Small fabrication shops weld frames and brackets in batches, and cannot find enough skilled welders. They need a floor-standing six-axis industrial robot arm for wire arc welding, sold with its torch and wire feed, to work beside a positioner for two shifts a day. The air is full of spatter, fume and grinding dust.

The existing cabinet has 200 V servo amplifiers and a 24 V supply, and connects through rectangular plugs of sizes 24B (power) and 16B (signals). The tool flange follows ISO 9409-1-40-4-M6. The torch lead has a Euro central connector. The floor has four M16 anchors on a 330 mm square.

| Need | Target or limit |
|---|---|
| Yearly volume | 300 |
| Payload at the flange | 6 kg |
| Further equipment carried at the elbow | 10 kg |
| Reach, first axis to wrist centre | 1,393 mm |
| Axis speeds, floor to flange | 150, 160, 170, 340, 340, 520 °/s |
| Travel | first axis ±150°, wrist bend ±120°, last axis ±300°, or more |
| Repeatability | ±0.1 mm |
| Welding current | 350 A at 60 % duty |
| Mass ready to weld | 220 kg at most |
| Arm's foot above the floor | 180 mm at least |
| Motor change | any motor, with the arm still anchored |
| Power lost | arm holds still, axis positions are kept |
| Torch struck | cabinet is told at once |
| Works cost, without cabinet and welding source | €9,000 at most |

The designer's answer:

**What full reach asks of each joint**

I set the shoulder 160 mm ahead of the waist axis, the lower arm at 575 mm, and the forearm at 645 mm with a 130 mm rise at the elbow. Stretched out, that gives 160 + 575 + √(645² + 130²) = 1,393 mm.

The shoulder is the hard joint. The rated loads alone take 59 N × 1.34 m + 98 N × 0.78 m = 155 N m. With the arm's own weight I estimate up to 490 N m, still to be tested, or 499 with the payload's centre 0.15 m ahead of the flange. A 1.5 kW motor of 7.16 N m through a 102.17:1 cycloidal reducer gives 731 N m before losses. I rate the joint at 580 N m, just under the reducer's 600. A 245 N m reducer would fail here. It suits the elbow, which needs an estimated 120 N m at worst and gets 240 from a 750 W motor.

The waist lifts nothing, but it has to start and stop the arm. At an estimated 45 kg m², reaching 150°/s in 0.4 s takes 2.62 / 0.4 × 45 = 295 N m, against 450 rated.

At the wrist, 59 N at the flange, 110 mm from the bend axis, takes 6.5 N m. Roll and bend are rated at 17 N m. Less about 1 N m for the wrist's own weight, that lets the payload's centre lie 16 / 59 − 0.11 = 0.16 m ahead of the flange on the last axis, or 0.15 m ahead if it is also 76 mm to the side. The last axis has 7 N m, and the torch lies 76 mm off it: 59 × 0.076 = 4.5 N m even if the whole payload hung there.

**Where the motors go**

A parallel link would keep the elbow motor low, but it adds a rod and bearings and limits how far the arm folds. The elbow motor and reducer weigh 6.9 kg, which costs the shoulder 6.9 × 9.81 × 0.575 = 39 N m. I can afford that, so the arm is serial.

A waist motor on the axis would fill the place where the cables must pass. One on the turret would turn with it and send two more leads through the twist. I hang it under the base's deck, 84 mm behind the axis. Its 24-tooth pinion drives an 88-tooth wheel on a hollow 32.54:1 reducer, 119:1 in all. The harness rises through a fixed tube of 32 mm bore.

That motor must come out with the arm anchored, and the foot must stand clear of the floor. A welded riser answers both. It is 214.5 mm high and has a door. The motor is let down 25 mm, moved forward 28 mm along a slot in the deck, lowered into the riser and taken out by the door. The price is that the gear room's grease is lost and must be filled again.

The roll motor lies in the open back of the elbow housing and drives a hollow strain wave unit by belt. The bend and twist motors lie across the forearm, with belts of 180 and 270 mm span to the wrist. The twist passes through a cross shaft on the bend axis and a pair of mitre gears, so bending turns it too, and the controller has to correct that.

**Torch hose: outside**

The hose package is about 20 mm thick, and the roll axis has a 16 mm way for wires. A wrist that swallows the hose needs larger hollow reducers on its axes, and the cost limit decides against them. The hose hangs in one free sweep of 1.06 m from a feeder above the elbow. Three 16 mm² leads share 350 × √0.6 = 271 A, or 90 A each. They lie loose in a sleeve, so that each takes the twist by itself.

Feeder and torch are at welding voltage. A 5 mm acetal pad with bushes insulates the feeder. A 14 mm laminate disc with two separate screw circles insulates the torch mount, so no screw bridges it. The mount has a switch for a struck torch.

**Castings for 300 a year**

Milling these hollow shapes from solid wastes most of the block, and die casting tools would not pay back at 300. Sand casting with machined joint faces serves the cost limit. The base is cast iron; turret and lower arm are ductile iron. Aluminium in the lower arm would bend about 2.4 times as far in the same section. From the elbow outward every kilogram loads two joints, so elbow housing and forearm are A356.

The lower arm is a closed box with 6 mm walls. Taken as a plain 86 × 116 mm box near the elbow, even the shoulder's full 1,500 N m peak gives about 20 MPa, where notched ductile iron endures about 120. The bevels raise the stress somewhat, but stiffness and casting set the wall. Its two windows, 112 and 89 mm across, carry the core in the mould and later let the joint screws in: eighteen M8 at the shoulder, nine at the elbow. Bolted covers close them.

Flat covers, trays and motor plates are laser cut. Hubs, shafts and cartridges are turned. The waist gears are hobbed and case hardened, and their teeth run without grinding. That saves a costly step and needs 0.18 mm of backlash as cut. At the wrist centre this is 0.18 / 66 / 32.54 × 1,393 = 0.12 mm, or ±0.06.

**Stops, leads and the order of building**

At the waist a dog meets a 20 mm mild steel pin in a polyurethane sleeve. A full-speed hit carries ½ × 45 × 2.62² = 154 J from the arm alone, and bends the pin. It is changed through a hatch in the turret. Whether a bent pin still stops the driven arm must be worked out. Shoulder and elbow each have two polyurethane buffers.

The harness leaves the turret in a conduit of 20 mm bore and runs past the lower arm to a junction box at the elbow. Plug pairs there and in the turret let each link come off with its own leads. Motor wires, and screened cables for the encoders, go on through the hollow roll drive. Two 3.6 V cells keep the turn counts when the cabinet is off.

The base is built first, with tube, gears, reducer and motor. Turret, shoulder drive, lower arm and elbow follow. The forearm is completed on the bench with its wrist and goes onto the roll hub by eight M5 screws. Leads are threaded next, then covers, feeder and torch, and the arm is set on its riser. Notches for a 5 mm key mark every axis's zero.

**Check against the brief**

- Payload and elbow load: rated torques cover the static loads above, with the payload's centre at most 0.15 m ahead of the flange and 76 mm off the last axis; the shoulder's 499 N m is to be tested. The roll bearing limits how hard shoulder and elbow may start, so I allow them 0.4 s or more to full speed; its moment then has still to be compared with its maker's limit.
- Reach: met, 1,393 mm.
- Speeds: to be tested. The waist motor must turn at 25 × 119.3 = 2,980 rpm and the roll motor at 4,720, against rated speeds of about 2,000 and 3,000. All six run above rated speed at the top, so their data sheets must first show enough torque and top speed, or motor or ratio must change.
- Travel: waist met, ±170° against ±150°. The wrist's travel is missed: its joints reach ±135° and ±360°, but not with a hose that still feeds wire well. Near both limits I estimate a bend radius of 14 mm, far below what torch cables allow. Wire feeds badly there, so no welds are programmed there, and the hose is a wear part. That gives away travel the shops need, so the hose must be longer than 1.06 m, by a length to be found on the arm, until it keeps its maker's least radius all the way to ±120° and ±300°; it will then swing wider past the work. The model that follows still has the short hose, and I don't release it before the longer one has passed that trial.
- Conduit: also a wear part. At the ends of shoulder and elbow travel it flexes as on about 47 mm radius, half the usual. This stays open: its runs must be lengthened or its clip moved until it keeps the usual radius.
- Repeatability: to be tested. The waist gears' backlash alone can take ±0.06 mm of the ±0.1, and no encoder sits on an output. If the arm misses, those gears must be ground and meshed closer.
- Welding current: to be tested for heating, at 5.6 A/mm².
- Mass: to be tested on the scale. I estimate 150 + 36 + 9 = 195 kg against 220, and heavy castings could use up much of the margin.
- Foot height: met, 214.5 mm against 180.
- Floor anchors, flange, cabinet plugs and torch connector: met, as given, with four 18 mm holes on a 330 mm square, four M6 on a 40 mm circle, 24B and 16B, and Euro.
- Motor change: met for all six, with the links propped, since each brake leaves with its motor. The roll drive comes out forwards, after forearm and hub.
- Power lost: every motor has a spring brake, and the cells hold the counts; holding at full load is to be tested.
- Struck torch: the switch is wired to the cabinet; its response is to be tested.
- Two shifts in spatter and dust: to be tested, and the life of reducers, gears and belts is still to be worked out. Flat covers are bedded on liquid gasket, and leads outside the closed rooms lie in sleeves or conduit.
- Volume: sand casting, turning and laser cutting suit 300 a year.
- Cost: not costed, which must be done against the €9,000 before release. Sand castings, unground gear teeth, the outside hose and laser-cut covers serve it.

design.py (build123d, millimetres) builds the pieces and their assembly, and ends with product, the parts list, where each made piece names the folder of its shop programs. Its other words: bodies: what moves as one, the first standing still; joins: how the copies of a body hold; joints: a tree, each at 0 in the pose drawn; couples: gears, screws, belts and cables; order: each copy with the way it comes from, and how far; show: about six seconds of the product at work; stands: false if it is held, hung or bolted down; mounted: what a wall, door or bench holds; yearly: how many are made in a year; spec: the ratings, loads, sizes and flows of such a product; drives: what moves each axis; tools: tool points with their payload; harnesses: wires and cables with their ends, holds and runs, cut to length. Part 1 of 5:

FILE: design.py
"""Six-axis arc welding robot, 6 kg payload and 1393 reach, on its riser, with wire feeder and torch.

Every piece of a link is built in that link's frame: X along the shoulder and elbow axes, Y forward, Z up.
"""
import functools
import math
from typing import NamedTuple

from build123d import *


COARSE = {3: 0.5, 4: 0.7, 5: 0.8, 6: 1, 8: 1.25, 10: 1.5, 16: 2}
CLEARANCE = {3: 3.4, 4: 4.5, 5: 5.5, 6: 6.6, 8: 9, 10: 11, 16: 18}
CAP_HEAD = {3: (5.5, 2.5), 4: (7, 3), 5: (8.5, 4), 6: (10, 5), 8: (13, 6), 10: (16, 8), 16: (24, 14)}  # ISO 4762: head, key
LEAD_IN = 0.5  # chamfer of bores and spigots
EDGE_BREAK = 0.5  # on cut edges that a hand meets
DRILL_POINT = 140
SLIP = 0.02  # comes off a spigot's radius
TIGHT = 0.004  # goes on the radius of a ground bearing seat of 8 mm, m5
JOURNAL_TIGHT = 0.007  # the same on 30 mm
GRIND = 0.1  # left on a radius for the wheel
STOCK = 3  # on the machined faces of castings
DRAFT = 0.02
MARK = dict(d=5, depth=4, kind="notch")  # zero marks: at an axis's zero a 5 mm key enters the notches on both sides of its seam
DOWEL, DOWEL_L = dict(d=4, depth=5.5, kind="reamed"), 10


class Holes(NamedTuple):
    """Like holes in the face that looks toward side; spots are in the two other coordinates."""
    side: str
    level: float
    spots: list
    d: float
    depth: float
    kind: str = "through"  # or tapped, tapped through (no pilot beyond the thread), reamed, bored (with a lead-in), seat (flat-bottomed), cored, notch (from spot to spot)
    fine: float = 0

    @property
    def pitch(self):
        return self.fine or COARSE[self.d]

    @property
    def floor(self):
        return self.level - int(self.side[0] + "1") * self.depth

    @property
    def pilot(self):
        """Diameter and depth of the drill that goes before a tap or a reamer."""
        if self.kind == "reamed":
            return self.d - (0.2 if self.d < 13 else 0.5), self.depth + 1.5
        return round(self.d - self.pitch + 0.01, 1), self.depth + 3 * self.pitch


class Servo(NamedTuple):
    """AC servo motor with brake and encoder: flange face on z = 0, shaft up, sockets toward +X."""
    name: str
    frame: float
    length: float
    flange: float
    pilot: float
    pilot_h: float
    pcd: float
    screw: int
    shaft: float
    shaft_l: float
    grams: float


class Reducer(NamedTuple):
    """Reducer with its own output bearing: the flange seats on z = 0, the output looks up."""
    name: str
    ratio: float
    od: float
    flange: float  # thickness; negative if it lies under the seat
    body: float
    depth: float
    top: float
    out_d: float
    out_z: float
    bore: float
    case_screws: tuple  # circle, count, thread
    out_screws: tuple
    grams: tuple  # case, output, input


def ring(pcd, count, start=None, centre=(0, 0)):
    """Spots on a circle; they straddle the first axis unless start gives an angle."""
    return [polar(pcd / 2, (180 / count if start is None else start) + k * 360 / count, centre) for k in range(count)]


def polar(radius, angle, centre=(0, 0)):
    return centre[0] + radius * math.cos(math.radians(angle)), centre[1] + radius * math.sin(math.radians(angle))


def corners(wide, high, centre=(0, 0)):
    return [(centre[0] + i * wide / 2, centre[1] + j * high / 2) for i, j in ((1, 1), (-1, 1), (-1, -1), (1, -1))]


# Axes
SHOULDER = (160, 425)  # ahead of the waist axis, above the foot
ARM_L = 575
ELBOW_OFFSET = 130
FOREARM_L = 645
FLANGE_Y = 110
ELBOW_POSE, ROLL_POSE, BEND_POSE, TWIST_POSE = -14, 10, -54, -45

# Drives
LARGE = Servo("AC servo motor 1 kW 200 V, 4.77 N m, 130 frame, 24 V brake, absolute encoder, IP65, with shaft oil seal", 130, 150, 12, 110, 6, 145, 8, 19, 40, 6900)
HEAVY = LARGE._replace(name="AC servo motor 1.5 kW 200 V, 7.16 N m, 130 frame, 24 V brake, absolute encoder, IP65, with shaft oil seal", length=164, grams=8300)
MEDIUM = Servo("AC servo motor 750 W 200 V, 2.39 N m, 80 frame, 24 V brake, absolute encoder, IP65, with shaft oil seal", 80, 142, 8, 70, 3, 90, 5, 19, 40, 3100)
SMALL = Servo("AC servo motor 100 W 200 V, 0.32 N m, 40 frame, 24 V brake, absolute encoder", 40, 96, 6, 30, 2.5, 46, 4, 8, 25, 680)
SEALED = SMALL._replace(name=SMALL.name + ", IP65, with sheathed leads")
SEALED_CAP = (60, 108, 10)  # its round encoder cap: diameter, reach behind the flange, and how far it lies off the shaft
SERVO_SPLITS = (0.6, 0.82)  # where stator and brake end, as parts of the length
KEY_W, KEY_L, KEY_Z, KEY_PROUD, KEYWAY = 6, 20, 27, 2.5, 12.3  # DIN 6885 A
SHAFT_TAP, INPUT_STEM, SHAFT_SHOULDER = Holes("+Z", LARGE.shaft_l, [(0, 0)], 6, 16, "tapped"), 38, (25, 10)
MOTOR_SEAL_D = 40  # oil seal in the front shield of the motors of axes 1 to 3, lip toward the grease; they come with it, and it is a standard spare
FLAT, SET_SCREW_L = 3.5, 5  # flat of an 8 shaft, from its axis
WAIST_GEAR = Reducer("cycloidal reducer, hollow 50C, 32.54 to 1, 490 N m", 32.54, 222, 18, 182, 16, 38, 130, 46, 62, (206, 8, 8), (92, 9, 10), (7900, 6500, 500))
SHOULDER_GEAR = Reducer("cycloidal reducer 60N, 102.17 to 1, 600 N m", 102.17, 183, 20, 140, 24, 30, 116, 42, 22, (168, 16, 8), (94, 18, 8), (3100, 5630, 170))
ELBOW_GEAR = Reducer("cycloidal reducer 25N, 126 to 1, 245 N m", 126, 133, 16, 113, 22, 24, 94, 36, 30, (123, 16, 5), (72, 9, 8), (1100, 2500, 200))
ROLL_GEAR = Reducer("strain wave reducer, hollow-shaft unit 20, 50 to 1, 25 N m", 50, 95, 8, 74, 25.5, 18, 62, 21, 26, (84, 12, 3), (46, 8, 4), (780, 290, 260))
BEND_GEAR = Reducer("strain wave reducer, flat unit 17 with its input shaft on two ball bearings, 80 to 1, 17 N m", 80, 74, -4, 58, 4, 9, 42, 14, 8, (66, 8, 3), (27, 6, 4), (215, 125, 80))
TWIST_GEAR = Reducer("strain wave reducer, unit 14, 50 to 1, 7 N m", 50, 66, 6, 50, 18, 13, 42, 17, 14, (58, 6, 3), (34, 8, 3), (245, 125, 110))
BEND_NOSE = (26, 12)  # the bend reducer's input bearing housing: diameter, and reach behind the seat
O_RING_CORD, RADIAL_DEPTH, O_RING_Z = 2, 1.6, -6  # in a groove of the reducer's body
GROOVE_W, GROOVE_DEPTH, LARGE_GROOVE, SMALL_GROOVE = 3, 1.5, 75, 42  # face grooves, which squeeze an O-ring by a quarter
MODULE, PINION_TEETH, WHEEL_TEETH = 1.5, 24, 88  # waist spur stage
# Off each gear's teeth. Quench growth (0.08), ovality (0.05), seats (0.02) and fits (0.05) close the mesh by 0.2 at worst, which takes 0.15 of the 0.18.
BACKLASH = 0.09  # the teeth run as hardened, for want of a gear grinder
WAIST_MOTOR = (0, -MODULE * (PINION_TEETH + WHEEL_TEETH) / 2)
BELT_PITCH, BELT_W, BELT_LAND, BELT_BACK = 3, 9, 0.38, 0.8  # HTD 3M
PULLEY_HUB, PULLEY_FLANGE, PULLEY_FACE, PULLEY_GAP = 7.5, 1.2, 10.3, 5
PULLEY_TAP, MITRE_TAP = Holes("+X", 9, [(0, 4)], 4, 6, "tapped through"), Holes("+X", 9, [(0, 18)], 4, 6, "tapped through")
BELT_MIDDLE = PULLEY_HUB + PULLEY_FLANGE + PULLEY_FACE / 2
RIM_TAP = Holes("+X", 14, [(0, BELT_MIDDLE)], 4, 11, "tapped through")
ROLL_TEETH, WRIST_TEETH, MITRE_TEETH = (40, 24), 30, 22
ROLL_SPAN, BEND_SPAN, TWIST_SPAN = 38.23, 180, 270  # centre distances of belts with 58, 150 and 210 teeth
PLUG = dict(d=10, kind="tapped through", fine=1)  # port of a DIN 908 M10x1 plug
SMALL_PLUG, LARGE_PLUG = (8, 14, 5), (12, 19, 6)  # DIN 908 M10x1 and M14x1.5: thread length, flange, key
GLAND_PORT = dict(d=20, kind="tapped through", fine=1.5)  # EN 60423 M20x1.5
GLAND_H, GLAND_THREAD_L = 20, 6
WRIST_SLEEVE_D, SLEEVE_D, ELBOW_SLEEVE_D, LEAD_D = 11, 9, 8, 6  # sleeved leads, on which glands and grommet close
CONDUIT_D, FITTING_L, FITTING_BEND, CLIP_T = 25, 26, 22, 2  # highly flexible polyurethane conduit, its fittings, and the legs of clips
CONDUIT_BORE, FITTING_THREAD, FITTING_THREAD_L = 20, 25, 10  # M25x1.5; the harness's finished plugs pass this bore one after another
SHOULDER_BUFFER, ELBOW_BUFFER, BUFFER_STUD = (40, 32), (30, 18), (8, 12)  # diameter and length; a third of their height takes an overrun at full speed and load
OVERRUN = 0.5  # from a software limit to the buffer
SEAL_W = 7

# Riser
RISER_W, RISER_WALL, RISER_CORNER, RISER_TUBE_L = 260, 8, 16, 180
RISER_TOP_T, RISER_FOOT_T, RISER_FOOT_W = 19.5, 15, 380  # the top is 20 plate, ground flat
RISER_H = RISER_FOOT_T + RISER_TUBE_L + RISER_TOP_T
ANCHORS, LEVELLING_TAPS = corners(330, 330), Holes("+Z", RISER_FOOT_T, corners(250, 330), 10, RISER_FOOT_T, "tapped through")
# The riser closes the base from below. The waist motor is let down, moved forward, lowered into the riser and taken out by its door
MOTOR_SHIFT = 28
RISER_WINDOW = (-100, 100, RISER_WALL - RISER_W / 2, 100)
MOTOR_RELIEF, MOTOR_RELIEF_Z = (-64, 64, -146, -100), -16
DOORWAY, DOOR_LAP = (-90, 90, 35, 175), 14
DOOR_TAPS = Holes("+Y", RISER_W / 2, [(x, z) for x in (-97, 97) for z in (37, 105, 173)], 4, RISER_WALL, "tapped through")

# Base
FOOT_W, FOOT_H, BASE_R, BASE_H, BASE_ROOM_R = 340, 22, 169, 178, 159
BARREL_R, BARREL_H, DECK_Z = 117, 228, 160  # gear room and its deck
DECK_PAD, DECK_FACED_R = (-68, 68, -165, 52), 157.5
BOX_W, BOX_Z, BOX_Y = 212, (12, 138), -305
BOX_ROOM = (-90, 90, 26, 124)
STEP_W, STEP_Y, STEP_Z = 144, -198, 155  # hump on the box, against the drum
RATING_PLATE, RATING_AT = (106, 60, 1), (-229, 89)
FOOT_SEATS = Holes("+Z", FOOT_H, corners(300, 300), 32, 2, "seat")
FOOT_HOLES = Holes("-Z", 0, FOOT_SEATS.spots, 18, FOOT_H)
JACK_TAPS = Holes("-Z", 0, corners(250, 300), 10, FOOT_H, "tapped through")
RISER_TAPS = Holes("+Z", 0, FOOT_SEATS.spots, 16, RISER_TOP_T, "tapped through")
FOOT_DOWELS, FOOT_DOWEL_L = Holes("-Z", 0, [(150, -110), (-150, 110)], 10, 13, "reamed"), 30  # a robot that is refitted finds its seams again
RISER_DOWELS = Holes("+Z", 0, FOOT_DOWELS.spots, FOOT_DOWELS.d, RISER_TOP_T, "reamed")
BASE_RIBS = [polar(156, a) for a in (30, 90, 150, 210, 330)]
WAIST_BORE = Holes("+Z", BARREL_H, [(0, 0)], WAIST_GEAR.body, 19, "bored")
WAIST_TAPS = Holes("+Z", BARREL_H, ring(*WAIST_GEAR.case_screws[:2]), 8, 20, "tapped")
TUBE_SEAT = Holes("+Z", 179, [(0, 0)], 76, 5, "seat")
TUBE_D, TUBE_BORE, TUBE_TOP, TUBE_FLANGE, TUBE_GROOVE = 40, 32, 298, (70, 4), (37.5, 1.85)
TUBE_HOLE = Holes("+Z", TUBE_SEAT.floor, [(0, 0)], TUBE_D, TUBE_SEAT.floor - DECK_Z, "bored")
TUBE_RING_Z, TUBE_GROUND = 167, TUBE_D - 0.02  # g6: the bearings' inner rings stand still under a steady load
TUBE_TAPS = Holes("+Z", TUBE_SEAT.floor, ring(58, 4), 4, 8, "tapped")
WAIST_RING_SEAT = Holes("-Z", DECK_Z, [WAIST_MOTOR], LARGE.pilot + 2 * GROOVE_W, GROOVE_DEPTH, "seat")
WAIST_PILOT = Holes("-Z", WAIST_RING_SEAT.floor, [WAIST_MOTOR], LARGE.pilot, 5.5, "bored")
PINION_POCKET, PINION_WAY_W = Holes("-Z", WAIST_PILOT.floor, [WAIST_MOTOR], 46, 44, "seat"), 42
WAIST_MOTOR_TAPS = Holes("-Z", DECK_Z, ring(LARGE.pcd, 4, centre=WAIST_MOTOR), 8, 10, "tapped")
DECK_TAPS = [WAIST_MOTOR_TAPS._replace(spots=WAIST_MOTOR_TAPS.spots[:2]),  # blind under the gear room, so that no grease gets past
             WAIST_MOTOR_TAPS._replace(spots=WAIST_MOTOR_TAPS.spots[2:], depth=BASE_H - DECK_Z, kind="tapped through")]
WAIST_PLUG_SEAT = Holes("-X", -157, [(-66, 169)], 16, 10, "seat")  # grease inlet under the reducer
WAIST_PLUG = Holes("-X", WAIST_PLUG_SEAT.floor, WAIST_PLUG_SEAT.spots, 10, 10, "tapped", 1)
GREASE_WAY = WAIST_PLUG._replace(d=9, depth=104, kind="seat")
GREASE_WELL = Holes("+Z", TUBE_SEAT.level + 3, [(GREASE_WAY.floor - 4, y) for y, _ in WAIST_PLUG.spots], 7, 13, "seat")
EARTH_SEAT = Holes("-Y", BOX_Y + 22, [(56, 35)], 14, 2, "seat")  # on a boss in the connector box
EARTH_TAP, LUG_T, LOCK_WASHER = Holes("-Y", EARTH_SEAT.floor, EARTH_SEAT.spots, 5, 10, "tapped"), 0.8, (5.1, 9.2, 1.2)
STAY_W, STAY_T, STAY_FOOT, STAY_HOLE = 10, 2, 26, 20
BASE_STAY_TAP, BASE_STAY_L = Holes("-Z", DECK_Z, [(0, 37)], 4, 8, "tapped"), 120
STOP_SEAT, STOP_BOSS = Holes("+Z", BASE_H + 1, [(0, 135)], 31, 2, "seat"), (44, 124)  # waist stop: a soft steel pin in a polyurethane sleeve; a hit at full speed bends it
STOP_SOCKET = Holes("+Z", STOP_SEAT.floor, STOP_SEAT.spots, 20, 38, "reamed")
STOP_JACK = Holes("+Z", STOP_SOCKET.floor, STOP_SEAT.spots, 10, STOP_SOCKET.floor - STOP_BOSS[1], "tapped through")  # a screw here pushes a bent pin out
STOP_TAP = Holes("+Y", BASE_R, [(0, STOP_SOCKET.floor + 13)], 8, 25, "tapped through")  # a set screw keeps the pin in, by its neck
STOP_NECK, STOP_SCREW_L = (18, 10), 20  # diameter and width
BUFFER_D, BUFFER_H = 30, 35
BASE_MARK = Holes("+Z", BASE_H, [(0, 158), (0, BASE_R)], **MARK)
PANEL_TAPS = Holes("-Y", BOX_Y, corners(194, 96, (0, 75)), 5, 12, "tapped")
PANEL_T, SHEET_T, COVER_T = 5, 2, 3
SOCKETS = {"power": (105, 120), "signal": (52, 93)}  # height and length of the rectangular sizes 24B and 16B
SOCKET_W, SOCKET_H, SOCKET_FLANGE, INSERT_BACK, HOOD_H, GLAND_L = 43, 26, 5, 12, 44, 22
SOCKET_TAPS = Holes("-Y", BOX_Y - PANEL_T, [p for z, long in SOCKETS.values() for p in corners(long + 10, 32, (0, z))], 4, PANEL_T, "tapped through")
TRAY_X, TRAY_L, TRAY_H, TRAY_T, TRAY_FOOT, TRAY_Z = 85, 125, 70, 1.5, 16, 75  # trays for board and cells
TRAY_HOLES = Holes("-Y", 0, [(10, -25), (10, 25)], 4.5, TRAY_T)
TRAY_TAPS = Holes("+Y", BOX_Y, [(s * (TRAY_X - x), TRAY_Z + z) for s in (-1, 1) for x, z in TRAY_HOLES.spots], 4, PANEL_T, "tapped through")
BOARD_L, BOARD_W, BOARD_T, BOARD_Y, BOARD_HOLES, STANDOFF_H = 80, 64, 1.6, 80, corners(70, 54), 10
STANDOFF_HOLES = Holes("-X", 0, [(BOARD_Y + u, v) for u, v in BOARD_HOLES], 3.4, TRAY_T)
STANDOFF_TAP = Holes("+Z", STANDOFF_H, [(0, 0)], 3, STANDOFF_H, "tapped through")
CELL_D, CELL_L, CELL_PITCH = 26, 50, 26  # IEC R14
TIE_SLOTS = corners(26, CELL_PITCH + CELL_D + 1.2, (BOARD_Y, 0))
WHEEL_Z, PINION_Z, PINION_HUB = (185, 199), (170, 183, 201), 30
THIN_W, UPPER_BEARING_Z = 7, 225
WHEEL_SEAT = Holes("-Z", WHEEL_Z[0], [(0, 0)], 52, WHEEL_Z[1] - WHEEL_Z[0], "bored")
WHEEL_SEATS = Holes("-Z", WHEEL_Z[0], ring(72, 6), 10, 5.5, "seat")
WHEEL_HOLES = Holes("-Z", WHEEL_Z[0], WHEEL_SEATS.spots, 5.5, WHEEL_SEAT.depth)
SLEEVE_TAPS = Holes("-Z", WHEEL_Z[1], WHEEL_SEATS.spots, 5, 9, "tapped through")

# Turret
SKIRT_R, SKIRT_Z, DRUM_R, DRUM_TOP, DRUM_EDGE = 175, (182, 260), 166, 324, 10
BLOCK_Y, BLOCK_W = -188, 96
DOG_SIDE = [(-180, 196), (-123, 196), (-123, 215), (-150, 290), (-180, 290)]  # dog of the waist stop
DOG_HALF = [(7, -120), (7, -140), (17.5, -182)]  # from above: it widens toward the skirt, so that the pin gives first
HOUSING_R, HOUSING_X, MOTOR_BOSS_W, SHOULDER_MOTOR_X = 103, (-10, 55), 136, -55
TUB_R, TUB_Y, TUB_FLOOR, TUB_ROOF = 156, 56, 288, 317  # cable room under the drum's top
TUB_OPENING, TUB_NOTCH = (-72, 132, -64), (62, 4)  # left, right and back of its opening, and the corner that the buffer takes
COVER_SEAT, COVER_TOP, COVER_WALL, COVER_GAP, RIM_W, RIM_Z = 318, 355, 5, 2, 12, 310  # its cover lies flush in the top
# The neck flares into the drum's top on parabolas, given by throat, corner and toe: level, left, right, back, and the radii at the back left and back right
NECK_BLEND = [(372, -42, 52, 84, 14, 14), (331, -68, 54, 72, 30, 20), (DRUM_TOP - 1.5, -121, 92, -40, 96, 70)]
GUARD_Y, GUARD_T, GUARD_TOP, RELIEF_X = 110, 24, 354, 68
GUARD_LAND = (-180, -110, GUARD_Y - GUARD_T, GUARD_Y + GUARD_T)  # the guard's horn is milled flat for the vise
GUARD_OUTLINE = [(-30, 354), (-64, 354, 12), (-104, 332, 36), (-131, GUARD_TOP + STOCK, 6), (-157, GUARD_TOP + STOCK, 6), (-168, 262, 60), (-158, 196, 12), (-110, 194), (-30, 192)]
BUTTRESS_X, BUTTRESS_Y, BUTTRESS_TOP = 144, (157, 134), 228  # for the lower arm's buffer: its face at the skirt's rim and at its top
SIDE_PAD, SIDE_PAD_X = (-22, 22, 210, 292), -183  # raised pad on the skirt's left
EYE_SEATS, EYE_TURNS = [Holes("+Z", level, [p], 28, 2, "seat") for level, p in ((312, (191, -46)), (DRUM_TOP + 2.5, (-134, -58)))], (-25, 55, 90)
FRONT_EYE_SEAT = Holes("-X", -28, [polar(94, 0, SHOULDER)], 28, 1, "seat")  # the third eye puts the mass centre between the slings
*EYE_TAPS, FRONT_EYE_TAP = (Holes(seat.side, seat.floor, seat.spots, 10, 20, "tapped") for seat in (*EYE_SEATS, FRONT_EYE_SEAT))
EYE_SHANK = 17  # DIN 580 M10
TURRET_HUB_Z = 270
TURRET_PILOT = Holes("-Z", TURRET_HUB_Z, [(0, 0)], WAIST_GEAR.out_d, BARREL_H + WAIST_GEAR.out_z - TURRET_HUB_Z, "bored")
TURRET_GROOVE = Holes("-Z", TURRET_PILOT.floor, [(0, 0)], LARGE_GROOVE, GROOVE_DEPTH)
TURRET_HOLES = Holes("-Z", TURRET_PILOT.floor, ring(*WAIST_GEAR.out_screws[:2]), 11, 17)
TURRET_SEATS = Holes("+Z", TUB_FLOOR + STOCK, TURRET_HOLES.spots, 18, STOCK, "seat")
SEAL_COLLAR_D = 68  # collar and cable tube stand above the cable room's floor
COLLAR_FACE = Holes("+Z", TUBE_TOP + STOCK, [(0, 0)], SEAL_COLLAR_D + 4, STOCK, "seat")
SEAL_BORE, SEAL_CLIP_GROOVE, SEAL_CLIP_T = Holes("+Z", TUBE_TOP, [(0, 0)], 52, 11, "bored"), (55, 2.15), 2  # circlip DIN 472 52x2 over the seal
VENT_RECESS = Holes("-Z", TURRET_PILOT.floor, [(0, 0)], 66, 11, "seat")
TURRET_CENTRE = Holes("+Z", SEAL_BORE.floor, [(0, 0)], 48, SEAL_BORE.floor - VENT_RECESS.floor + 1, "seat")
VENT_SEAT = Holes("+X", DRUM_R + 1, [(0, 282.5)], 22, 4, "seat")  # the waist's old grease leaves from under the seal, through a rib, to the drum's right side
VENT_PLUG = Holes("+X", VENT_SEAT.floor, VENT_SEAT.spots, 14, 14, "tapped", 1.5)
VENT_WAY, VENT_RIB = Holes("+X", VENT_SEAT.floor, VENT_SEAT.spots, 10, VENT_SEAT.floor - VENT_RECESS.d / 2 + 3, "seat"), (-12, 12, 271, 290)
COVER_TAPS = Holes("+Z", COVER_SEAT, [(-77.5, 16), (-77.5, -32), (-5, -69.5), (67.5, -32), (137.5, 26), (104, TUB_Y + 5.5)], 4, COVER_SEAT - RIM_Z, "tapped through")
COVER_HOLES = Holes("-Z", COVER_SEAT, COVER_TAPS.spots, CLEARANCE[4], DRUM_TOP - COVER_SEAT)
COVER_HEADS = Holes("+Z", DRUM_TOP + 6, COVER_TAPS.spots, 8.5, 8.5, "seat")
TUB_CLIP_SEAT = Holes("+Z", TURRET_SEATS.level, [(92, 25)], 40, 1, "seat")
TUB_CLIP_TAP, WIRE_CLIP_D = Holes("+Z", TUB_CLIP_SEAT.floor, [(92, 14)], 5, 8, "tapped"), 19
SHOULDER_RECESS = Holes("+X", HOUSING_X[1], [SHOULDER], 186, 25, "bored")
SHOULDER_BORE = Holes("+X", SHOULDER_RECESS.floor, [SHOULDER], SHOULDER_GEAR.body, 27, "bored")
SHOULDER_TAPS = Holes("+X", SHOULDER_RECESS.floor, ring(*SHOULDER_GEAR.case_screws[:2], centre=SHOULDER), 8, 17, "tapped")
SHOULDER_RING_SEAT = Holes("-X", SHOULDER_MOTOR_X, [SHOULDER], WAIST_RING_SEAT.d, GROOVE_DEPTH, "seat")
SHOULDER_PILOT = Holes("-X", SHOULDER_RING_SEAT.floor, [SHOULDER], LARGE.pilot, WAIST_PILOT.depth, "bored")
SHOULDER_MOTOR_TAPS = Holes("-X", SHOULDER_MOTOR_X, ring(LARGE.pcd, 4, centre=SHOULDER), 8, 16, "tapped")
SHOULDER_RANGE = (-155, 90)
CUP_SEAT, CUP_D = Holes("+Z", DRUM_TOP + 5, [(112, -43)], 50, 18, "seat"), 60  # the arm's back meets the buffer in this cup, which leaves it room to bulge
CUP_TAP = Holes("+Z", CUP_SEAT.floor, CUP_SEAT.spots, BUFFER_STUD[0], 14, "tapped")
TURRET_MARKS = [Holes("-Z", SKIRT_Z[0], [(0, SKIRT_R - 12), (0, SKIRT_R + 4)], **MARK),
                Holes("+X", HOUSING_X[1], [polar(HOUSING_R + r, 0, SHOULDER) for r in (-5, 3)], **MARK)]
SHOULDER_PLUG_SEAT = Holes("+Z", SHOULDER[1] + MOTOR_BOSS_W / 2 + 2, [(-36, SHOULDER[0])], 16, 3, "seat")
SHOULDER_PLUG = Holes("+Z", SHOULDER_PLUG_SEAT.floor, SHOULDER_PLUG_SEAT.spots, depth=19, **PLUG)
OUTLET_X = 178  # pad where the harness leaves the turret
HATCH, HATCH_LAP = (-33, 33, 194, 250), 12  # with the waist at +90 the stop pin is seen and changed through it
HATCH_TAPS = Holes("+X", OUTLET_X, corners(76, 48, (0, 220)), 4, 16, "tapped through")
OUTLET_TAP, OUTLET_TURN = Holes("+X", OUTLET_X, [(48, 301)], FITTING_THREAD, 12, "tapped", 1.5), 18
OUTLET_HOLE = Holes("+X", OUTLET_X, OUTLET_TAP.spots, OUTLET_TAP.pilot[0], 46, "seat")
NECK_SEAT = Holes("-X", -58, [(162, 335)], 28, 8, "seat")
NECK_TAP = Holes("-X", NECK_SEAT.floor, NECK_SEAT.spots, depth=14, **GLAND_PORT)

# Lower arm: rows along it, each with inner and outer face, half width, and the width of the bevel between the inner face and the flat back
ARM_ROWS = [(-93, 72, 104, 93, 6), (20, 72, 162, 92, 12), (130, 78, 180, 84, 15), (200, 75, 178, 79, 17), (300, 67, 168, 72, 21),
            (400, 59, 155, 63, 23), (480, 55, 141, 58, 21), (560, 55, 121, 61, 15), (636, 55, 88, 61, 7)]
ARM_BEVEL, ARM_CREASE = (0.2, 0.45), 2.5  # the outer bevels, as parts of thickness and half width; how far the round of a crease reaches to each side
ARM_WALL = 6
ARM_RECESS = Holes("-X", HOUSING_X[1] + 2, [(0, 0)], 184, 9, "bored")
ARM_PILOTS = [Holes("-X", ARM_RECESS.floor, [(0, 0)], SHOULDER_GEAR.out_d, 6, "bored"), Holes("-X", 42, [(0, ARM_L)], ELBOW_GEAR.out_d, 10, "bored")]
ARM_GROOVES = [Holes("-X", pilot.floor, pilot.spots, SMALL_GROOVE, GROOVE_DEPTH) for pilot in ARM_PILOTS]
ARM_HOLES = [Holes("-X", pilot.floor, ring(*gear.out_screws[:2], centre=pilot.spots[0]), 9, 19) for pilot, gear in zip(ARM_PILOTS, (SHOULDER_GEAR, ELBOW_GEAR))]
ARM_WINDOWS = [Holes("+X", 148, [(0, 0)], 112, 60, "cored"), Holes("+X", 110, [(0, ARM_L)], 89, 42, "cored")]
ARM_SEATS = [Holes("+X", w.floor + STOCK, h.spots + w.spots, 15, STOCK, "seat") for w, h in zip(ARM_WINDOWS, ARM_HOLES)]
ARM_PLUGS = [Holes("+X", w.floor, w.spots, depth=w.floor - pilot.floor, **PLUG) for w, pilot in zip(ARM_WINDOWS, ARM_PILOTS)]
ARM_COVER_SEATS = [Holes("+X", w.level + 26, w.spots, w.d + 22, 26, "seat") for w in ARM_WINDOWS]
ARM_COVER_TAPS = [Holes("+X", w.level, ring(w.d + 10, 4, centre=w.spots[0]), 4, 7, "tapped") for w in ARM_WINDOWS]
ARM_CLIP_TAP, ARM_CLIP_ANGLE, ARM_CLIP_PAD = Holes("+X", 171, [(40, 305)], 6, 11, "tapped"), 65, (0, 64, 285, 318)
ARM_BUFFER_TAP = Holes("+Y", 74, [(124, 198)], BUFFER_STUD[0], 13, "tapped through")  # in a cast dish; this buffer meets the turret's buttress
ARM_STRIKE_Z = SHOULDER[0] - CUP_SEAT.spots[0][1]  # where the arm's back meets the turret's buffer
ARM_STRIKE_RIB = [(-68, 24), (-86, 78)]  # half of the rib behind that place, which runs out into the wall
ELBOW_BUFFER_AT, ELBOW_BUFFER_Y = (91, 505), 60
ELBOW_BUFFER_TAPS = [Holes(side, s * ELBOW_BUFFER_Y, [ELBOW_BUFFER_AT], BUFFER_STUD[0], 14, "tapped through") for side, s in (("-Y", -1), ("+Y", 1))]
ARM_MARKS = [Holes("-X", ARM_RECESS.level, [(96, 0), (103, 0)], **MARK), Holes("-X", ARM_PILOTS[1].level, [(76, ARM_L), (84, ARM_L)], **MARK)]
# With its buffers squeezed, the elbow still keeps the forearm off the turret, and the junction box off the lower arm.
ELBOW_RANGE = (-78, 120)

# Elbow housing and junction box
ELBOW_R, ELBOW_X, ELBOW_MOTOR_X, ELBOW_BOSS_W = 81, (-19, 14, 40), -40, 88
RING_PAD = (6, 39, -2, 12)  # on the back of the reducer's ring
TUNNEL_R, TUNNEL_BORE_R, TUNNEL_Y = 72, 63.5, (-55, 55)
ELBOW_RECESS = Holes("+X", ELBOW_X[2], [(0, 0)], 134, 24, "bored")
ELBOW_BORE = Holes("+X", ELBOW_RECESS.floor, [(0, 0)], ELBOW_GEAR.body, 23, "bored")
ELBOW_TAPS = Holes("+X", ELBOW_RECESS.floor, ring(*ELBOW_GEAR.case_screws[:2]), 5, 16, "tapped")
ELBOW_MARK = Holes("+X", ELBOW_X[2], [(y, 0) for y, _ in ARM_MARKS[1].spots], **MARK)
LUG_X, LUG_R, LUG_TOP = (75, 108), (87, 118), 118  # stop lug, which reaches over the lower arm's end
ELBOW_PILOT = Holes("-X", ELBOW_MOTOR_X, [(0, 0)], MEDIUM.pilot, 4, "bored")
ELBOW_GROOVE = Holes("-X", ELBOW_MOTOR_X, [(0, 0)], LARGE_GROOVE, GROOVE_DEPTH)
ELBOW_MOTOR_TAPS = Holes("-X", ELBOW_MOTOR_X, ring(MEDIUM.pcd, 4), 5, 14, "tapped")
ELBOW_PLUG_SEAT = Holes("-X", -28, [(-53, -22)], 16, 3, "seat")
ELBOW_PLUG = Holes("-X", ELBOW_PLUG_SEAT.floor, ELBOW_PLUG_SEAT.spots, 10, 16, "tapped", 1)
ELBOW_DIMPLE = Holes("-X", ELBOW_X[0], [(-20, -57)], 22, 3, "seat")  # under the motor
ELBOW_GLAND_SEAT = Holes("-X", -74, [(26, 118)], 28, 7, "seat")
ELBOW_GLAND_TAP = Holes("-X", ELBOW_GLAND_SEAT.floor, ELBOW_GLAND_SEAT.spots, depth=13, **GLAND_PORT)
TUNNEL_PILOT, COLLAR_Y = Holes("+Y", TUNNEL_Y[1], [(0, ELBOW_OFFSET)], 116, 6, "bored"), 34
MOTOR_WAY = (132, 74)  # notch in the collar for the roll motor and its plate, over all their travel: diameter and width
ROLL_SCREWS = [polar(64, 90 + s * a) for s in (1, -1) for a in (46, 76, 116, 156)]
TUNNEL_TAPS = Holes("+Y", TUNNEL_Y[1], [(x, z + ELBOW_OFFSET) for x, z in ROLL_SCREWS], 4, 14, "tapped")
ROLL_DOWEL = Holes("-Y", TUNNEL_Y[1], [(0, -64)], **DOWEL)
TUNNEL_DOWEL = Holes("+Y", TUNNEL_Y[1], [(x, z + ELBOW_OFFSET) for x, z in ROLL_DOWEL.spots], **DOWEL)
PAD_X, PAD_Z = 73, 203
JUNCTION_X, JUNCTION, JUNCTION_WALL = 155, (-75, 35, 120, 196), 6
JUNCTION_WAY = Holes("+X", PAD_X, [(-16, 162)], 44, 41, "bored")
JUNCTION_TAPS = Holes("+X", PAD_X, corners(52, 32, JUNCTION_WAY.spots[0]), 5, 7.2, "tapped")
GROMMET_T = 10  # it shuts the junction box off from the open tunnel
GROMMET_HOLES = {"elbow": ((-7, 154), ELBOW_SLEEVE_D), "wrist": ((-23, 152), WRIST_SLEEVE_D), "m4": ((-11, 171), 4), "e4": ((-26, 169), ELBOW_SLEEVE_D)}
JUNCTION_HOLES = Holes("-X", PAD_X, JUNCTION_TAPS.spots, 5.5, JUNCTION_WALL + 1)
JUNCTION_SEATS = Holes("+X", JUNCTION_HOLES.floor, JUNCTION_TAPS.spots, 11, 0.7, "seat")
JUNCTION_MOUTH = Holes("-X", PAD_X, JUNCTION_WAY.spots, JUNCTION_WAY.d, JUNCTION_WALL + 2, "bored")
LID_TAPS = Holes("+X", JUNCTION_X, corners(94, 60, (-20, 158)), 4, 9, "tapped")
PLUG_PLATE_X, PLUG_PLATE_T = 109, 1.5  # the plug pairs of the upper links sit in its windows
PLUG_PLATE = [(-61, 172, 3), (-42, 165), (-42, 135, 4), (8, 135, 4), (24, 155, 3), (24, 167, 3), (8, 183, 4), (-61, 183, 5)]
PLUG_WINDOWS = {f"X{kind}{axis}": (plug, p) for kind, plug, spots in (("M", "Micro-Fit 2x3", [(-4, 145), (-11, 174), (-19, 145), (-34, 145)]),
                                                                      ("E", "DF11 2x3", [(-7, 159), (-28, 173), (-20, 159), (-33, 159)])) for axis, p in enumerate(spots, 3)}
PANEL_CUTS = {"Micro-Fit 2x3": (10.5, 7.5), "DF11 2x3": (8.6, 5.6)}
PLUG_PLATE_SEATS = Holes("+X", PLUG_PLATE_X + 2, [(-55, 177), (18, 161)], 13, 2, "seat")
PLUG_PLATE_TAPS = Holes("+X", PLUG_PLATE_X, PLUG_PLATE_SEATS.spots, 4, 8, "tapped")
FITTING_SEAT = Holes("-Z", JUNCTION[2], [(135, -20)], 36, 1, "seat")
FITTING_TAP = Holes("-Z", FITTING_SEAT.floor, FITTING_SEAT.spots, FITTING_THREAD, 7, "tapped through", 1.5)
LEAD_SEAT = Holes("+Z", JUNCTION[3], [(115, 7)], 24, 2, "seat")
LEAD_TAP = Holes("+Z", LEAD_SEAT.floor, LEAD_SEAT.spots, 16, 7, "tapped through", 1.5)
USER_SEAT = Holes("-Y", JUNCTION[0], [(115, 152)], 32, 2, "seat")
USER_TAP = Holes("-Y", USER_SEAT.floor, USER_SEAT.spots, depth=7, **GLAND_PORT)

# Roll drive
ROLL_Y = (51, 114)
ROLL_RECESS = Holes("+Y", ROLL_Y[1], [(0, 0)], 98, 12, "bored")
ROLL_TAPS = Holes("+Y", ROLL_RECESS.floor, ring(*ROLL_GEAR.case_screws[:2]), 3, 10, "tapped")
ROLL_SEATS = Holes("+Y", ROLL_Y[1], ROLL_SCREWS, 8, 47, "seat")
ROLL_HOLES = Holes("-Y", TUNNEL_Y[1], ROLL_SCREWS, 4.5, 12)
BELT_POCKET = Holes("-Y", ROLL_Y[0], [(0, 32)], 46, 24, "seat")
PLATE_T, PLATE_SCREWS, PLATE_TRAVEL = 5, corners(16, 56), 4  # motor plates; their slots lie along the belt
PLATE_TAPS = Holes("-Z", 0, ring(SMALL.pcd, 4), 4, PLATE_T, "tapped through")
ROLL_PLATE_TAPS = Holes("-Y", ROLL_Y[0], [(v, ROLL_SPAN + u) for u, v in PLATE_SCREWS], 4, 10, "tapped")
BELT_COVER, BELT_COVER_T = (-41, 41, -30, 16.7), 6  # with the motor plate, it closes the belt room; it goes on once the belt is tight, and its liquid gasket fills the seam
BELT_COVER_TAPS = Holes("-Y", ROLL_Y[0], [(-32, -6), (32, -6)], 4, 8, "tapped")
BELT_GLAND_TAP = Holes("-Y", ROLL_Y[0] - BELT_COVER_T, [(0, 0)], depth=BELT_COVER_T, **GLAND_PORT)
ROLL_MARK = Holes("+Y", ROLL_Y[1], [(62, 0), (73, 0)], **MARK)
HUB_Y, HUB_R, HUB_SPIGOT = (116, 142, 146), 66, 90
HUB_HOLES = Holes("+Y", HUB_Y[2], ring(*ROLL_GEAR.out_screws[:2]), 4.5, 23)
HUB_SEATS = Holes("+Y", HUB_Y[2], HUB_HOLES.spots, 8, 9, "seat")
HUB_TAPS = Holes("+Y", HUB_Y[1], corners(20, 112) + corners(112, 20), 5, 14, "tapped")
HUB_DOWEL, HUB_MARK = Holes("+Y", HUB_Y[1], [polar(55, 45)], **DOWEL), Holes("-Y", HUB_Y[0], ROLL_MARK.spots, **MARK)
LINER_D, LINER_BORE, LINER_END = 19, 16, 53
WAVE_HUB, WAVE_BORE, ROLL_PULLEY_WEB = 34, 21, 12
WAVE_TAPS = Holes("-Z", -31.5, ring(27.5, 6), 3, 5, "tapped through")

# Forearm
FORK_X, FORK_R, FORK_BACK, FORK_H, FORK_GAP, FORK_ROOT = 56, 45.5, 292, 47, 37, 545
FORK_RIM, LEDGE_X, SIDE_COVER_H, SIDE_COVER_WALL = 8, 46, 21, 4
FOREARM_CONE = [(65, 139), (61, 186), (58, 192), (55, 232), (52, 238), (49, 290), (42, 330)]
FOREARM_PILOT = Holes("-Y", HUB_Y[1], [(0, 0)], HUB_SPIGOT, 5, "bored")
FOREARM_HOLES, FOREARM_DOWEL = Holes("-Y", HUB_Y[1], HUB_TAPS.spots, 5.5, 12), HUB_DOWEL._replace(side="-Y")
FLUTE_W, FLUTE_FLOOR, FLUTE_END = 42, 50.5, 274  # four flutes, in which the forearm's screws are reached from outside
MOTOR_WINDOW, CORE_HOLE, BULKHEAD = (322, 500, -22.5, 22.5), 56, 8
SIDE_SCREWS = [(y, s * (FORK_H - (FORK_H - FORK_R) * (y - FORK_BACK) / (FOREARM_L - FORK_BACK) - FORK_RIM / 2)) for s in (1, -1) for y in (330, 470, 610)] + [(FOREARM_L + FORK_R - FORK_RIM / 2, 0)]
TINES = {"-X": (-1, BEND_SPAN), "+X": (1, TWIST_SPAN)}
SIDE_TAPS = {side: Holes(side, s * FORK_X, SIDE_SCREWS, 3, 8, "tapped") for side, (s, _) in TINES.items()}
TINE_BORES = {side: Holes(side, s * LEDGE_X, [(FOREARM_L, 0)], BEND_GEAR.body, 10, "bored") for side, (s, _) in TINES.items()}
TINE_TAPS = {side: Holes(side, s * LEDGE_X, ring(*BEND_GEAR.case_screws[:2], centre=(FOREARM_L, 0)), 3, LEDGE_X - FORK_GAP, "tapped through") for side, (s, _) in TINES.items()}
LEDGE_TAPS = {side: Holes(side, s * LEDGE_X, [(FOREARM_L - span + u, v) for u, v in PLATE_SCREWS], 4, LEDGE_X - FORK_GAP - 1, "tapped through") for side, (s, span) in TINES.items()}
FORK_STAY_TAP, FORK_STAY_L = Holes("+X", LEDGE_X, [(308, -10)], 4, 9, "tapped through"), 58
BEND_MARK_Z = 31  # the notches of fork and wrist body have one floor
FORK_MARK = Holes("+Z", FORK_R, [(FORK_GAP - 3, FOREARM_L), (FORK_GAP + 3, FOREARM_L)], **MARK)._replace(depth=FORK_R - BEND_MARK_Z)
SIDE_COVER_HOLES = Holes("-X", FORK_X, SIDE_SCREWS, 3.4, 10)
SIDE_COVER_SEATS = Holes("+X", FORK_X + SIDE_COVER_H, SIDE_SCREWS, 9, 11, "seat")

# Wrist
WRIST_R, WRIST_NECK, WRIST_FACE = 34, 30, 56
WRIST_PILOT = Holes("-X", -WRIST_R, [(0, 0)], BEND_GEAR.out_d, 2, "bored")
WRIST_ROOM = Holes("+X", WRIST_R, [(0, 0)], 36, 58, "bored")
WRIST_HOLES = Holes("-X", WRIST_PILOT.floor, ring(*BEND_GEAR.out_screws[:2]), 4.5, 8)
TRUNNION_TAPS = Holes("+X", WRIST_R, ring(45, 4), 3, 8, "tapped")
WRIST_BORE = Holes("+Y", WRIST_FACE, [(0, 0)], 28, 48, "bored")
WRIST_TAPS = Holes("+Y", WRIST_FACE, ring(*TWIST_GEAR.case_screws[:2]), 3, 12, "tapped")
WRIST_PLUGS = [Holes(side, s * WRIST_R, [(0, 9)], depth=23, **PLUG) for side, s in (("+Z", 1), ("-Z", -1))]  # grease passes the mitre gears from one to the other
WRIST_MARK = Holes("+Z", WRIST_R, [(WRIST_R - 6, 0), (WRIST_R + 3, 0)], **MARK)._replace(depth=WRIST_R - BEND_MARK_Z)
SPIGOT_RINGS = [(WRIST_ROOM.d, 28), (WRIST_BORE.d, 38)]  # O-rings of the two cartridges: seat, and distance from the wrist centre
SHAFT_D, SHAFT_ENDS, SHAFT_FLATS, SHAFT_BEARINGS = 8, (9, 71), ((9, 21), (52, 71)), (24, 42)  # from the wrist centre
BEARING_OD, BEARING_W, SHAFT_COLLAR, CIRCLIP_T = 19, 6, 11, 1  # bearing 698-2RS; the room between the two is packed with grease for the seal's lip; circlip DIN 472 19x1
SHAFT_END_TAP, GENERATOR_WEB = Holes("+Z", SHAFT_ENDS[1], [(0, 0)], 3, 8, "tapped"), 4  # an end screw draws the twist's wave generator down on the shaft's end
SPACER_PLAY = 0.5  # the shaft's collar alone spaces the bearings, even with the widest seal
CLIP_GROOVE = (20, 1.3)  # 0.2 wider than the standard, on the bearing's side
CLIP_GROOVE_START = SHAFT_BEARINGS[1] + BEARING_W + CIRCLIP_T - CLIP_GROOVE[1]
TRUNNION_X, JOURNAL_D, CAP_BORE = (22, 40, 41, 50.5), 30, 42
TRUNNION_D = BEND_GEAR.body - 1  # its flange makes a gap seal in the tine
CAP_FLOAT, CAP_PLAY = 0.6, 0.02  # the bend reducer alone locates the wrist; the trunnion's bearing slides in its cap, G7
TRUNNION_HOLES = Holes("+X", TRUNNION_X[1], TRUNNION_TAPS.spots, 3.4, 6)
TRUNNION_SEATS = Holes("+X", TRUNNION_X[1], TRUNNION_TAPS.spots, 6.5, 3, "seat")
CAP_HOLES = Holes("+X", LEDGE_X + 4, ring(*BEND_GEAR.case_screws[:2]), 3.4, 4)
TWIST_SEAT = 80
TWIST_HOLES = Holes("+Y", TWIST_SEAT, WRIST_TAPS.spots, 3.4, TWIST_SEAT - WRIST_FACE)
FLANGE_D, FLANGE_RECESS, FLANGE_BACK = 50, (25, 6), 95  # ISO 9409-1-40-4-M6
FLANGE_TAPS = Holes("+Y", FLANGE_Y, ring(40, 4), 6, 8.5, "tapped")
FLANGE_DOWEL = Holes("+Y", FLANGE_Y, [(0, 20)], 6, 8, "reamed")
FLANGE_HOLES = Holes("+Y", FLANGE_Y, ring(*TWIST_GEAR.out_screws[:2]), 3.4, 13)
FLANGE_SEATS = Holes("+Y", FLANGE_Y, FLANGE_HOLES.spots, 6, 5.5, "seat")
TWIST_SEAM_D, TWIST_SLEEVE = 71, (76, FLANGE_BACK - 0.5)  # the housing's sleeve reaches over the reducer to a collar of the flange; both are notched at that seam
TWIST_MARK = Holes("+Y", TWIST_SLEEVE[1], [(TWIST_SEAM_D / 2 + r, 0) for r in (-3, 3)], **MARK)
FLANGE_MARK = Holes("-Y", FLANGE_BACK, TWIST_MARK.spots, **MARK)

# Torch
ADAPTER_D, ADAPTER_Y, INSULATOR_T, MOUNT_D, MOUNT_Y = 68, 136, 14, 78, 218
ADAPTER_HOLES = Holes("+Y", ADAPTER_Y, FLANGE_TAPS.spots, 6.6, ADAPTER_Y - FLANGE_Y)
ADAPTER_SEATS = Holes("+Y", ADAPTER_Y, FLANGE_TAPS.spots, 11, 16.5, "seat")
ADAPTER_TAPS = Holes("+Y", ADAPTER_Y, ring(44, 4, 0), 5, 10.5, "tapped")
INSULATOR_SEATS = Holes("+Y", ADAPTER_Y + INSULATOR_T, ADAPTER_TAPS.spots, 10, 7, "seat")  # two screw circles, so that no screw bridges the insulator
INSULATOR_TAPS = Holes("+Y", INSULATOR_SEATS.level, ring(56, 4), 5, INSULATOR_T, "tapped through")
ADAPTER_DOWEL = Holes("-Y", FLANGE_Y, FLANGE_DOWEL.spots, 6, 8.5, "reamed")
TORCH_Z, TORCH_D, TORCH_Y = 76, 32, (190, 372, 462)
TORCH_CORE_D = 14  # the brass body within the handle
NECK_D, TORCH_RADIUS, TORCH_BEND, NOZZLE_L = 18, 240, 22, 68
TORCH_ARM_FOOT, CLAMP_Y, CLAMP_W, CLAMP_GAP = 14, (330, 352), 56, 1
MOUNT_TAPS, MOUNT_GRIP = Holes("+Y", MOUNT_Y, ring(30, 4), 5, 13, "tapped"), 10
TORCH_ARM_HOLES = Holes("-Y", MOUNT_Y, MOUNT_TAPS.spots, 5.5, TORCH_ARM_FOOT)
# Blind dowels locate each joint from flange to torch, and none bridges the insulator
ADAPTER_PINS = Holes("+Y", ADAPTER_Y, ring(56, 2, 22.5), **DOWEL)
INSULATOR_PINS = Holes("+Y", INSULATOR_SEATS.level, ring(56, 2, 112.5), **DOWEL)
MOUNT_PINS = Holes("+Y", MOUNT_Y, ring(35, 2, 0), **DOWEL)
TORCH_ARM_PIN = Holes("-Y", MOUNT_Y, MOUNT_PINS.spots[:1], **DOWEL)
TORCH_ARM_SLOT = Holes("-Y", MOUNT_Y, ring(2, 2, 0, MOUNT_PINS.spots[1]), DOWEL["d"], DOWEL["depth"], "notch")  # it takes up the scatter of the bought mount's pins
TORCH_PIN = Holes("+Z", TORCH_Z - TORCH_D / 2 + 0.5, [(0, sum(CLAMP_Y) / 2)], **DOWEL)  # keys the handle's turn and depth
CLAMP_TAPS = Holes("+Z", TORCH_Z - CLAMP_GAP, [(x, sum(CLAMP_Y) / 2) for x in (-21, 21)], 5, 12, "tapped")
CLAMP_HOLES = Holes("+Z", TORCH_Z + 25, CLAMP_TAPS.spots, 5.5, 25 - CLAMP_GAP)
CLAMP_SEATS = Holes("+Z", CLAMP_HOLES.level, CLAMP_TAPS.spots, 10, 9, "seat")

# Feeder
SHELF, SHELF_Z, SHELF_T = (-74, 74, 12, 236), 292, 6
POST_X = (36, 72)
POST_TAPS = Holes("+Z", PAD_Z, corners(18, 18, (54, 31)), 6, 14, "tapped")
POST_HOLES = Holes("+Z", SHELF_Z, POST_TAPS.spots, 8, SHELF_Z - PAD_Z)
SHELF_TAPS = Holes("+Z", SHELF_Z, [(45, 100), (63, 100)], 6, 12, "tapped")

FEEDER_FOOT, FEEDER_PAD_T = (-34, 26, 56, 204), 5  # the feeder is at welding voltage: pad and bushes insulate it from the arm
FEEDER_TAPS = Holes("-Z", SHELF_Z + SHELF_T + FEEDER_PAD_T, [(0, 70), (0, 188)], 8, 12, "tapped through")
FEEDER_HOLES = Holes("-Z", SHELF_Z, FEEDER_TAPS.spots, 11.5, SHELF_T + FEEDER_PAD_T)
BUSH_BODY, BUSH_FLANGE, FEEDER_WASHER = (11, 10), (22, 3), (8.4, 16, 1.6)
WIRE_LINE, FEEDER_Y, OUTLET_L = (-68, 394), (4, 200), 34
PLUG_NUT_L, BOOT_D, BOOT_RADIUS, BOOT_BEND = 34, 32, 350, 8  # the torch plug's kink guard starts the hose package on its way down
DRIVE_PLATE_X, FEED_MOTOR = (-54, -46), (-10, 390)  # the motor lies ahead of its worm gear
FEED_ROLL_D, FEED_TEETH, FEED_PLAY = 36, 24, 0.5  # the upper rolls ride on the wire, so rolls and gears have play
FEED_ROLLS = corners(58, FEED_ROLL_D, (101, WIRE_LINE[1]))
PRESSURE_PIVOT, FEEDER_KNOB, TENSION_Y = (172, 436), (112, 438), 38
FEEDER_SOCKET, GAS_INLET = (-12, 42, 328), (-73, 345)
EURO = Holes("-Z", 0, [(0, 0)], 33, 12, "tapped through", 2)  # union nut of the Euro torch connector, M33x2
GUIDE_T, GUIDE_FOOT, GUIDE_Y = 5, 54, -4
GUIDE_OUTLINE = [(20, 0), (72, 0), (72, 16, 4), (98, 36, 6), (214, 36, 3), (196, 66, 6), (-4, 66, 4), (-4, 40, 4), (20, 24, 6)]
GUIDE_HOLES = Holes("-Z", 0, [(x, y - GUIDE_Y) for x, y in POST_TAPS.spots], 6.6, GUIDE_T)
GUIDE_EYE = Holes("-Y", 0, [(66, 38)], 10, GUIDE_T)


# Features

def spot(axis, level, u=0, v=0):
    return Vector({"X": (level, u, v), "Y": (u, level, v), "Z": (u, v, level)}[axis[-1]])


def site(side, level, u=0, v=0):
    """The plane at a spot of a face that looks toward side."""
    return Plane(spot(side, level, u, v), x_dir=spot(side, 0, 1, 0), z_dir=spot(side, int(side[0] + "1")))


def across(axis, level):
    return Plane(spot(axis, level), x_dir=spot(axis, 0, 1, 0), z_dir=spot(axis, -1 if axis == "Y" else 1))


def outline(points):
    """A polygon; a third number rounds that corner."""
    turn = sum(a[0] * b[1] - a[1] * b[0] for a, b in zip(points, points[1:] + points[:1]))
    with BuildSketch() as sketch:
        Polygon(*[p[:2] for p in (points if turn > 0 else points[::-1])], align=None)
        for p in points:
            if len(p) > 2 and p[2]:
                fillet(sketch.vertices().sort_by_distance((*p[:2], 0))[0], p[2])
    return sketch.face()


def panel(u0, u1, v0, v1, radius=0, inset=0):
    return outline([(u, v, radius) for u, v in corners(u1 - u0 - 2 * inset, v1 - v0 - 2 * inset, ((u0 + u1) / 2, (v0 + v1) / 2))])


def square(wide, radius=0, centre=(0, 0)):
    return outline([(u, v, radius) for u, v in corners(wide, wide, centre)])


def disc(d, centre=(0, 0)):
    return Face(Wire.make_circle(d / 2, Plane((*centre, 0))))


def pad(axis, sketch, start, end, mode=Mode.ADD):
    """Extrudes a sketch along an axis, between two levels."""
    return extrude(across(axis, start) * sketch, amount=end - start, dir=spot(axis, 1), mode=mode)


def pocket(axis, sketch, start, end):
    pad(axis, sketch, start, end, Mode.SUBTRACT)


def drafted(axis, sketch, levels, mode=Mode.ADD, parting=0):
    """A ruled loft through sketch(inset), which draws in from the parting at the draft."""
    return loft([across(axis, level) * sketch(DRAFT * abs(level - parting)) for level in levels], ruled=True, mode=mode)


def turned(axis, profile, centre=(0, 0), mode=Mode.ADD):
    """Revolves (radius, level) points about an axis through centre."""
    plane = site("+" + axis, 0, *centre)
    return revolve(plane.location * (Plane.XZ * outline(profile)), Axis(plane.origin, plane.z_dir), mode=mode)


def drilled(*patterns):
    for h in patterns:
        r = h.d / 2
        wall = [(r + LEAD_IN, 0), (r, -LEAD_IN), (r, -h.depth)] if h.kind == "bored" else [(r, 0), (r, -h.depth)]
        end = [(0, -h.depth)]
        if h.kind in ("tapped", "reamed"):
            d, deep = h.pilot
            end = [(d / 2, -h.depth), (d / 2, -deep), (0, -deep - d / 2 / math.tan(math.radians(DRILL_POINT / 2)))]
        tool = turned("Z", [(0, 0), *wall, *end], mode=Mode.PRIVATE)
        with Locations(*seats(h)):
            add(tool, mode=Mode.SUBTRACT)


def grooved(*grooves):
    """O-ring grooves in a face; d is the mean diameter."""
    for h in grooves:
        tool = turned("Z", band((h.d - GROOVE_W) / 2, (h.d + GROOVE_W) / 2, -h.depth, 0), mode=Mode.PRIVATE)
        with Locations(*seats(h)):
            add(tool, mode=Mode.SUBTRACT)


def slot(start, end, width):
    with BuildSketch() as sketch:
        SlotCenterPoint((Vector(start) + Vector(end)) / 2, end, width)
    return sketch.face()


def notched(*marks):
    for h in marks:
        pocket(h.side[1], slot(*h.spots, h.d), h.level, h.floor)


def facing(holes):
    """The same holes in the piece that lies on this face."""
    return holes._replace(side={"+": "-", "-": "+"}[holes.side[0]] + holes.side[1])


def seats(holes, above=0):
    return [site(holes.side, holes.level, *p).offset(above).location for p in holes.spots]


def clearing(taps, thickness):
    """The clearance holes of a plate that lies on tapped holes."""
    return Holes(taps.side, taps.level + int(taps.side[0] + "1") * thickness, taps.spots, CLEARANCE[taps.d], thickness)


def band(r0, r1, z0, z1, edge=0):
    """The section of a ring, with its outer edges broken."""
    return [(r0, z0), (r1 - edge, z0), (r1, z0 + edge), (r1, z1 - edge), (r1 - edge, z1), (r0, z1)] if edge else [(r0, z0), (r1, z0), (r1, z1), (r0, z1)]


def arm_section(z, x0, x1, half, bevel):
    """Across the lower arm: flat back and front between bevels, and side faces with draft to both sides of y = 0."""
    lean, inner, outer = 1.2 * DRAFT, half * (1 - bevel / 95), half * (1 - ARM_BEVEL[1])
    front = [(x1 - lean * outer, outer), (x1 - ARM_BEVEL[0] * (x1 - x0), half), (x0 + bevel, half), (x0 + lean * inner, inner)]
    reach, edges = ARM_CREASE * half / math.hypot(half, 30) * bevel / math.hypot(bevel, 16), []
    for side in (1, -1):
        points = [Vector(x, side * y, z) for x, y in [(x1, 0), *front, (x0, 0)][::side]]
        here = points[0]
        for before, corner, after in zip(points, points[1:], points[2:]):
            start, stop = (corner + (p - corner).normalized() * reach for p in (before, after))
            edges += [Edge.make_line(here, start), Edge.make_tangent_arc(start, corner - start, stop)]
            here = stop
        edges.append(Edge.make_line(here, points[-1]))
    return Wire(edges)


def even(rows, count=36):
    """Rows at even steps, on curves that pass through the given ones and never overshoot them."""
    steps = [math.hypot(b[0] - a[0], b[3] - a[3]) for a, b in zip(rows, rows[1:])]
    rates = [[(v - u) / h for u, v in zip(a, b)] for a, b, h in zip(rows, rows[1:], steps)]
    slopes = [rates[0], *([2 * p * q / (p + q) if p * q > 0 else 0 for p, q in zip(a, b)] for a, b in zip(rates, rates[1:])), rates[-1]]
    for i in range(count):
        s, k = i * sum(steps) / (count - 1), 0
        while k < len(steps) - 1 and s > steps[k]:
            s, k = s - steps[k], k + 1
        t, h = s / steps[k], steps[k]
        yield [(1 + 2 * t) * (1 - t) ** 2 * a + t * (1 - t) ** 2 * h * p + t * t * (3 - 2 * t) * b + t * t * (t - 1) * h * q for a, b, p, q in zip(rows[k], rows[k + 1], slopes[k], slopes[k + 1])]
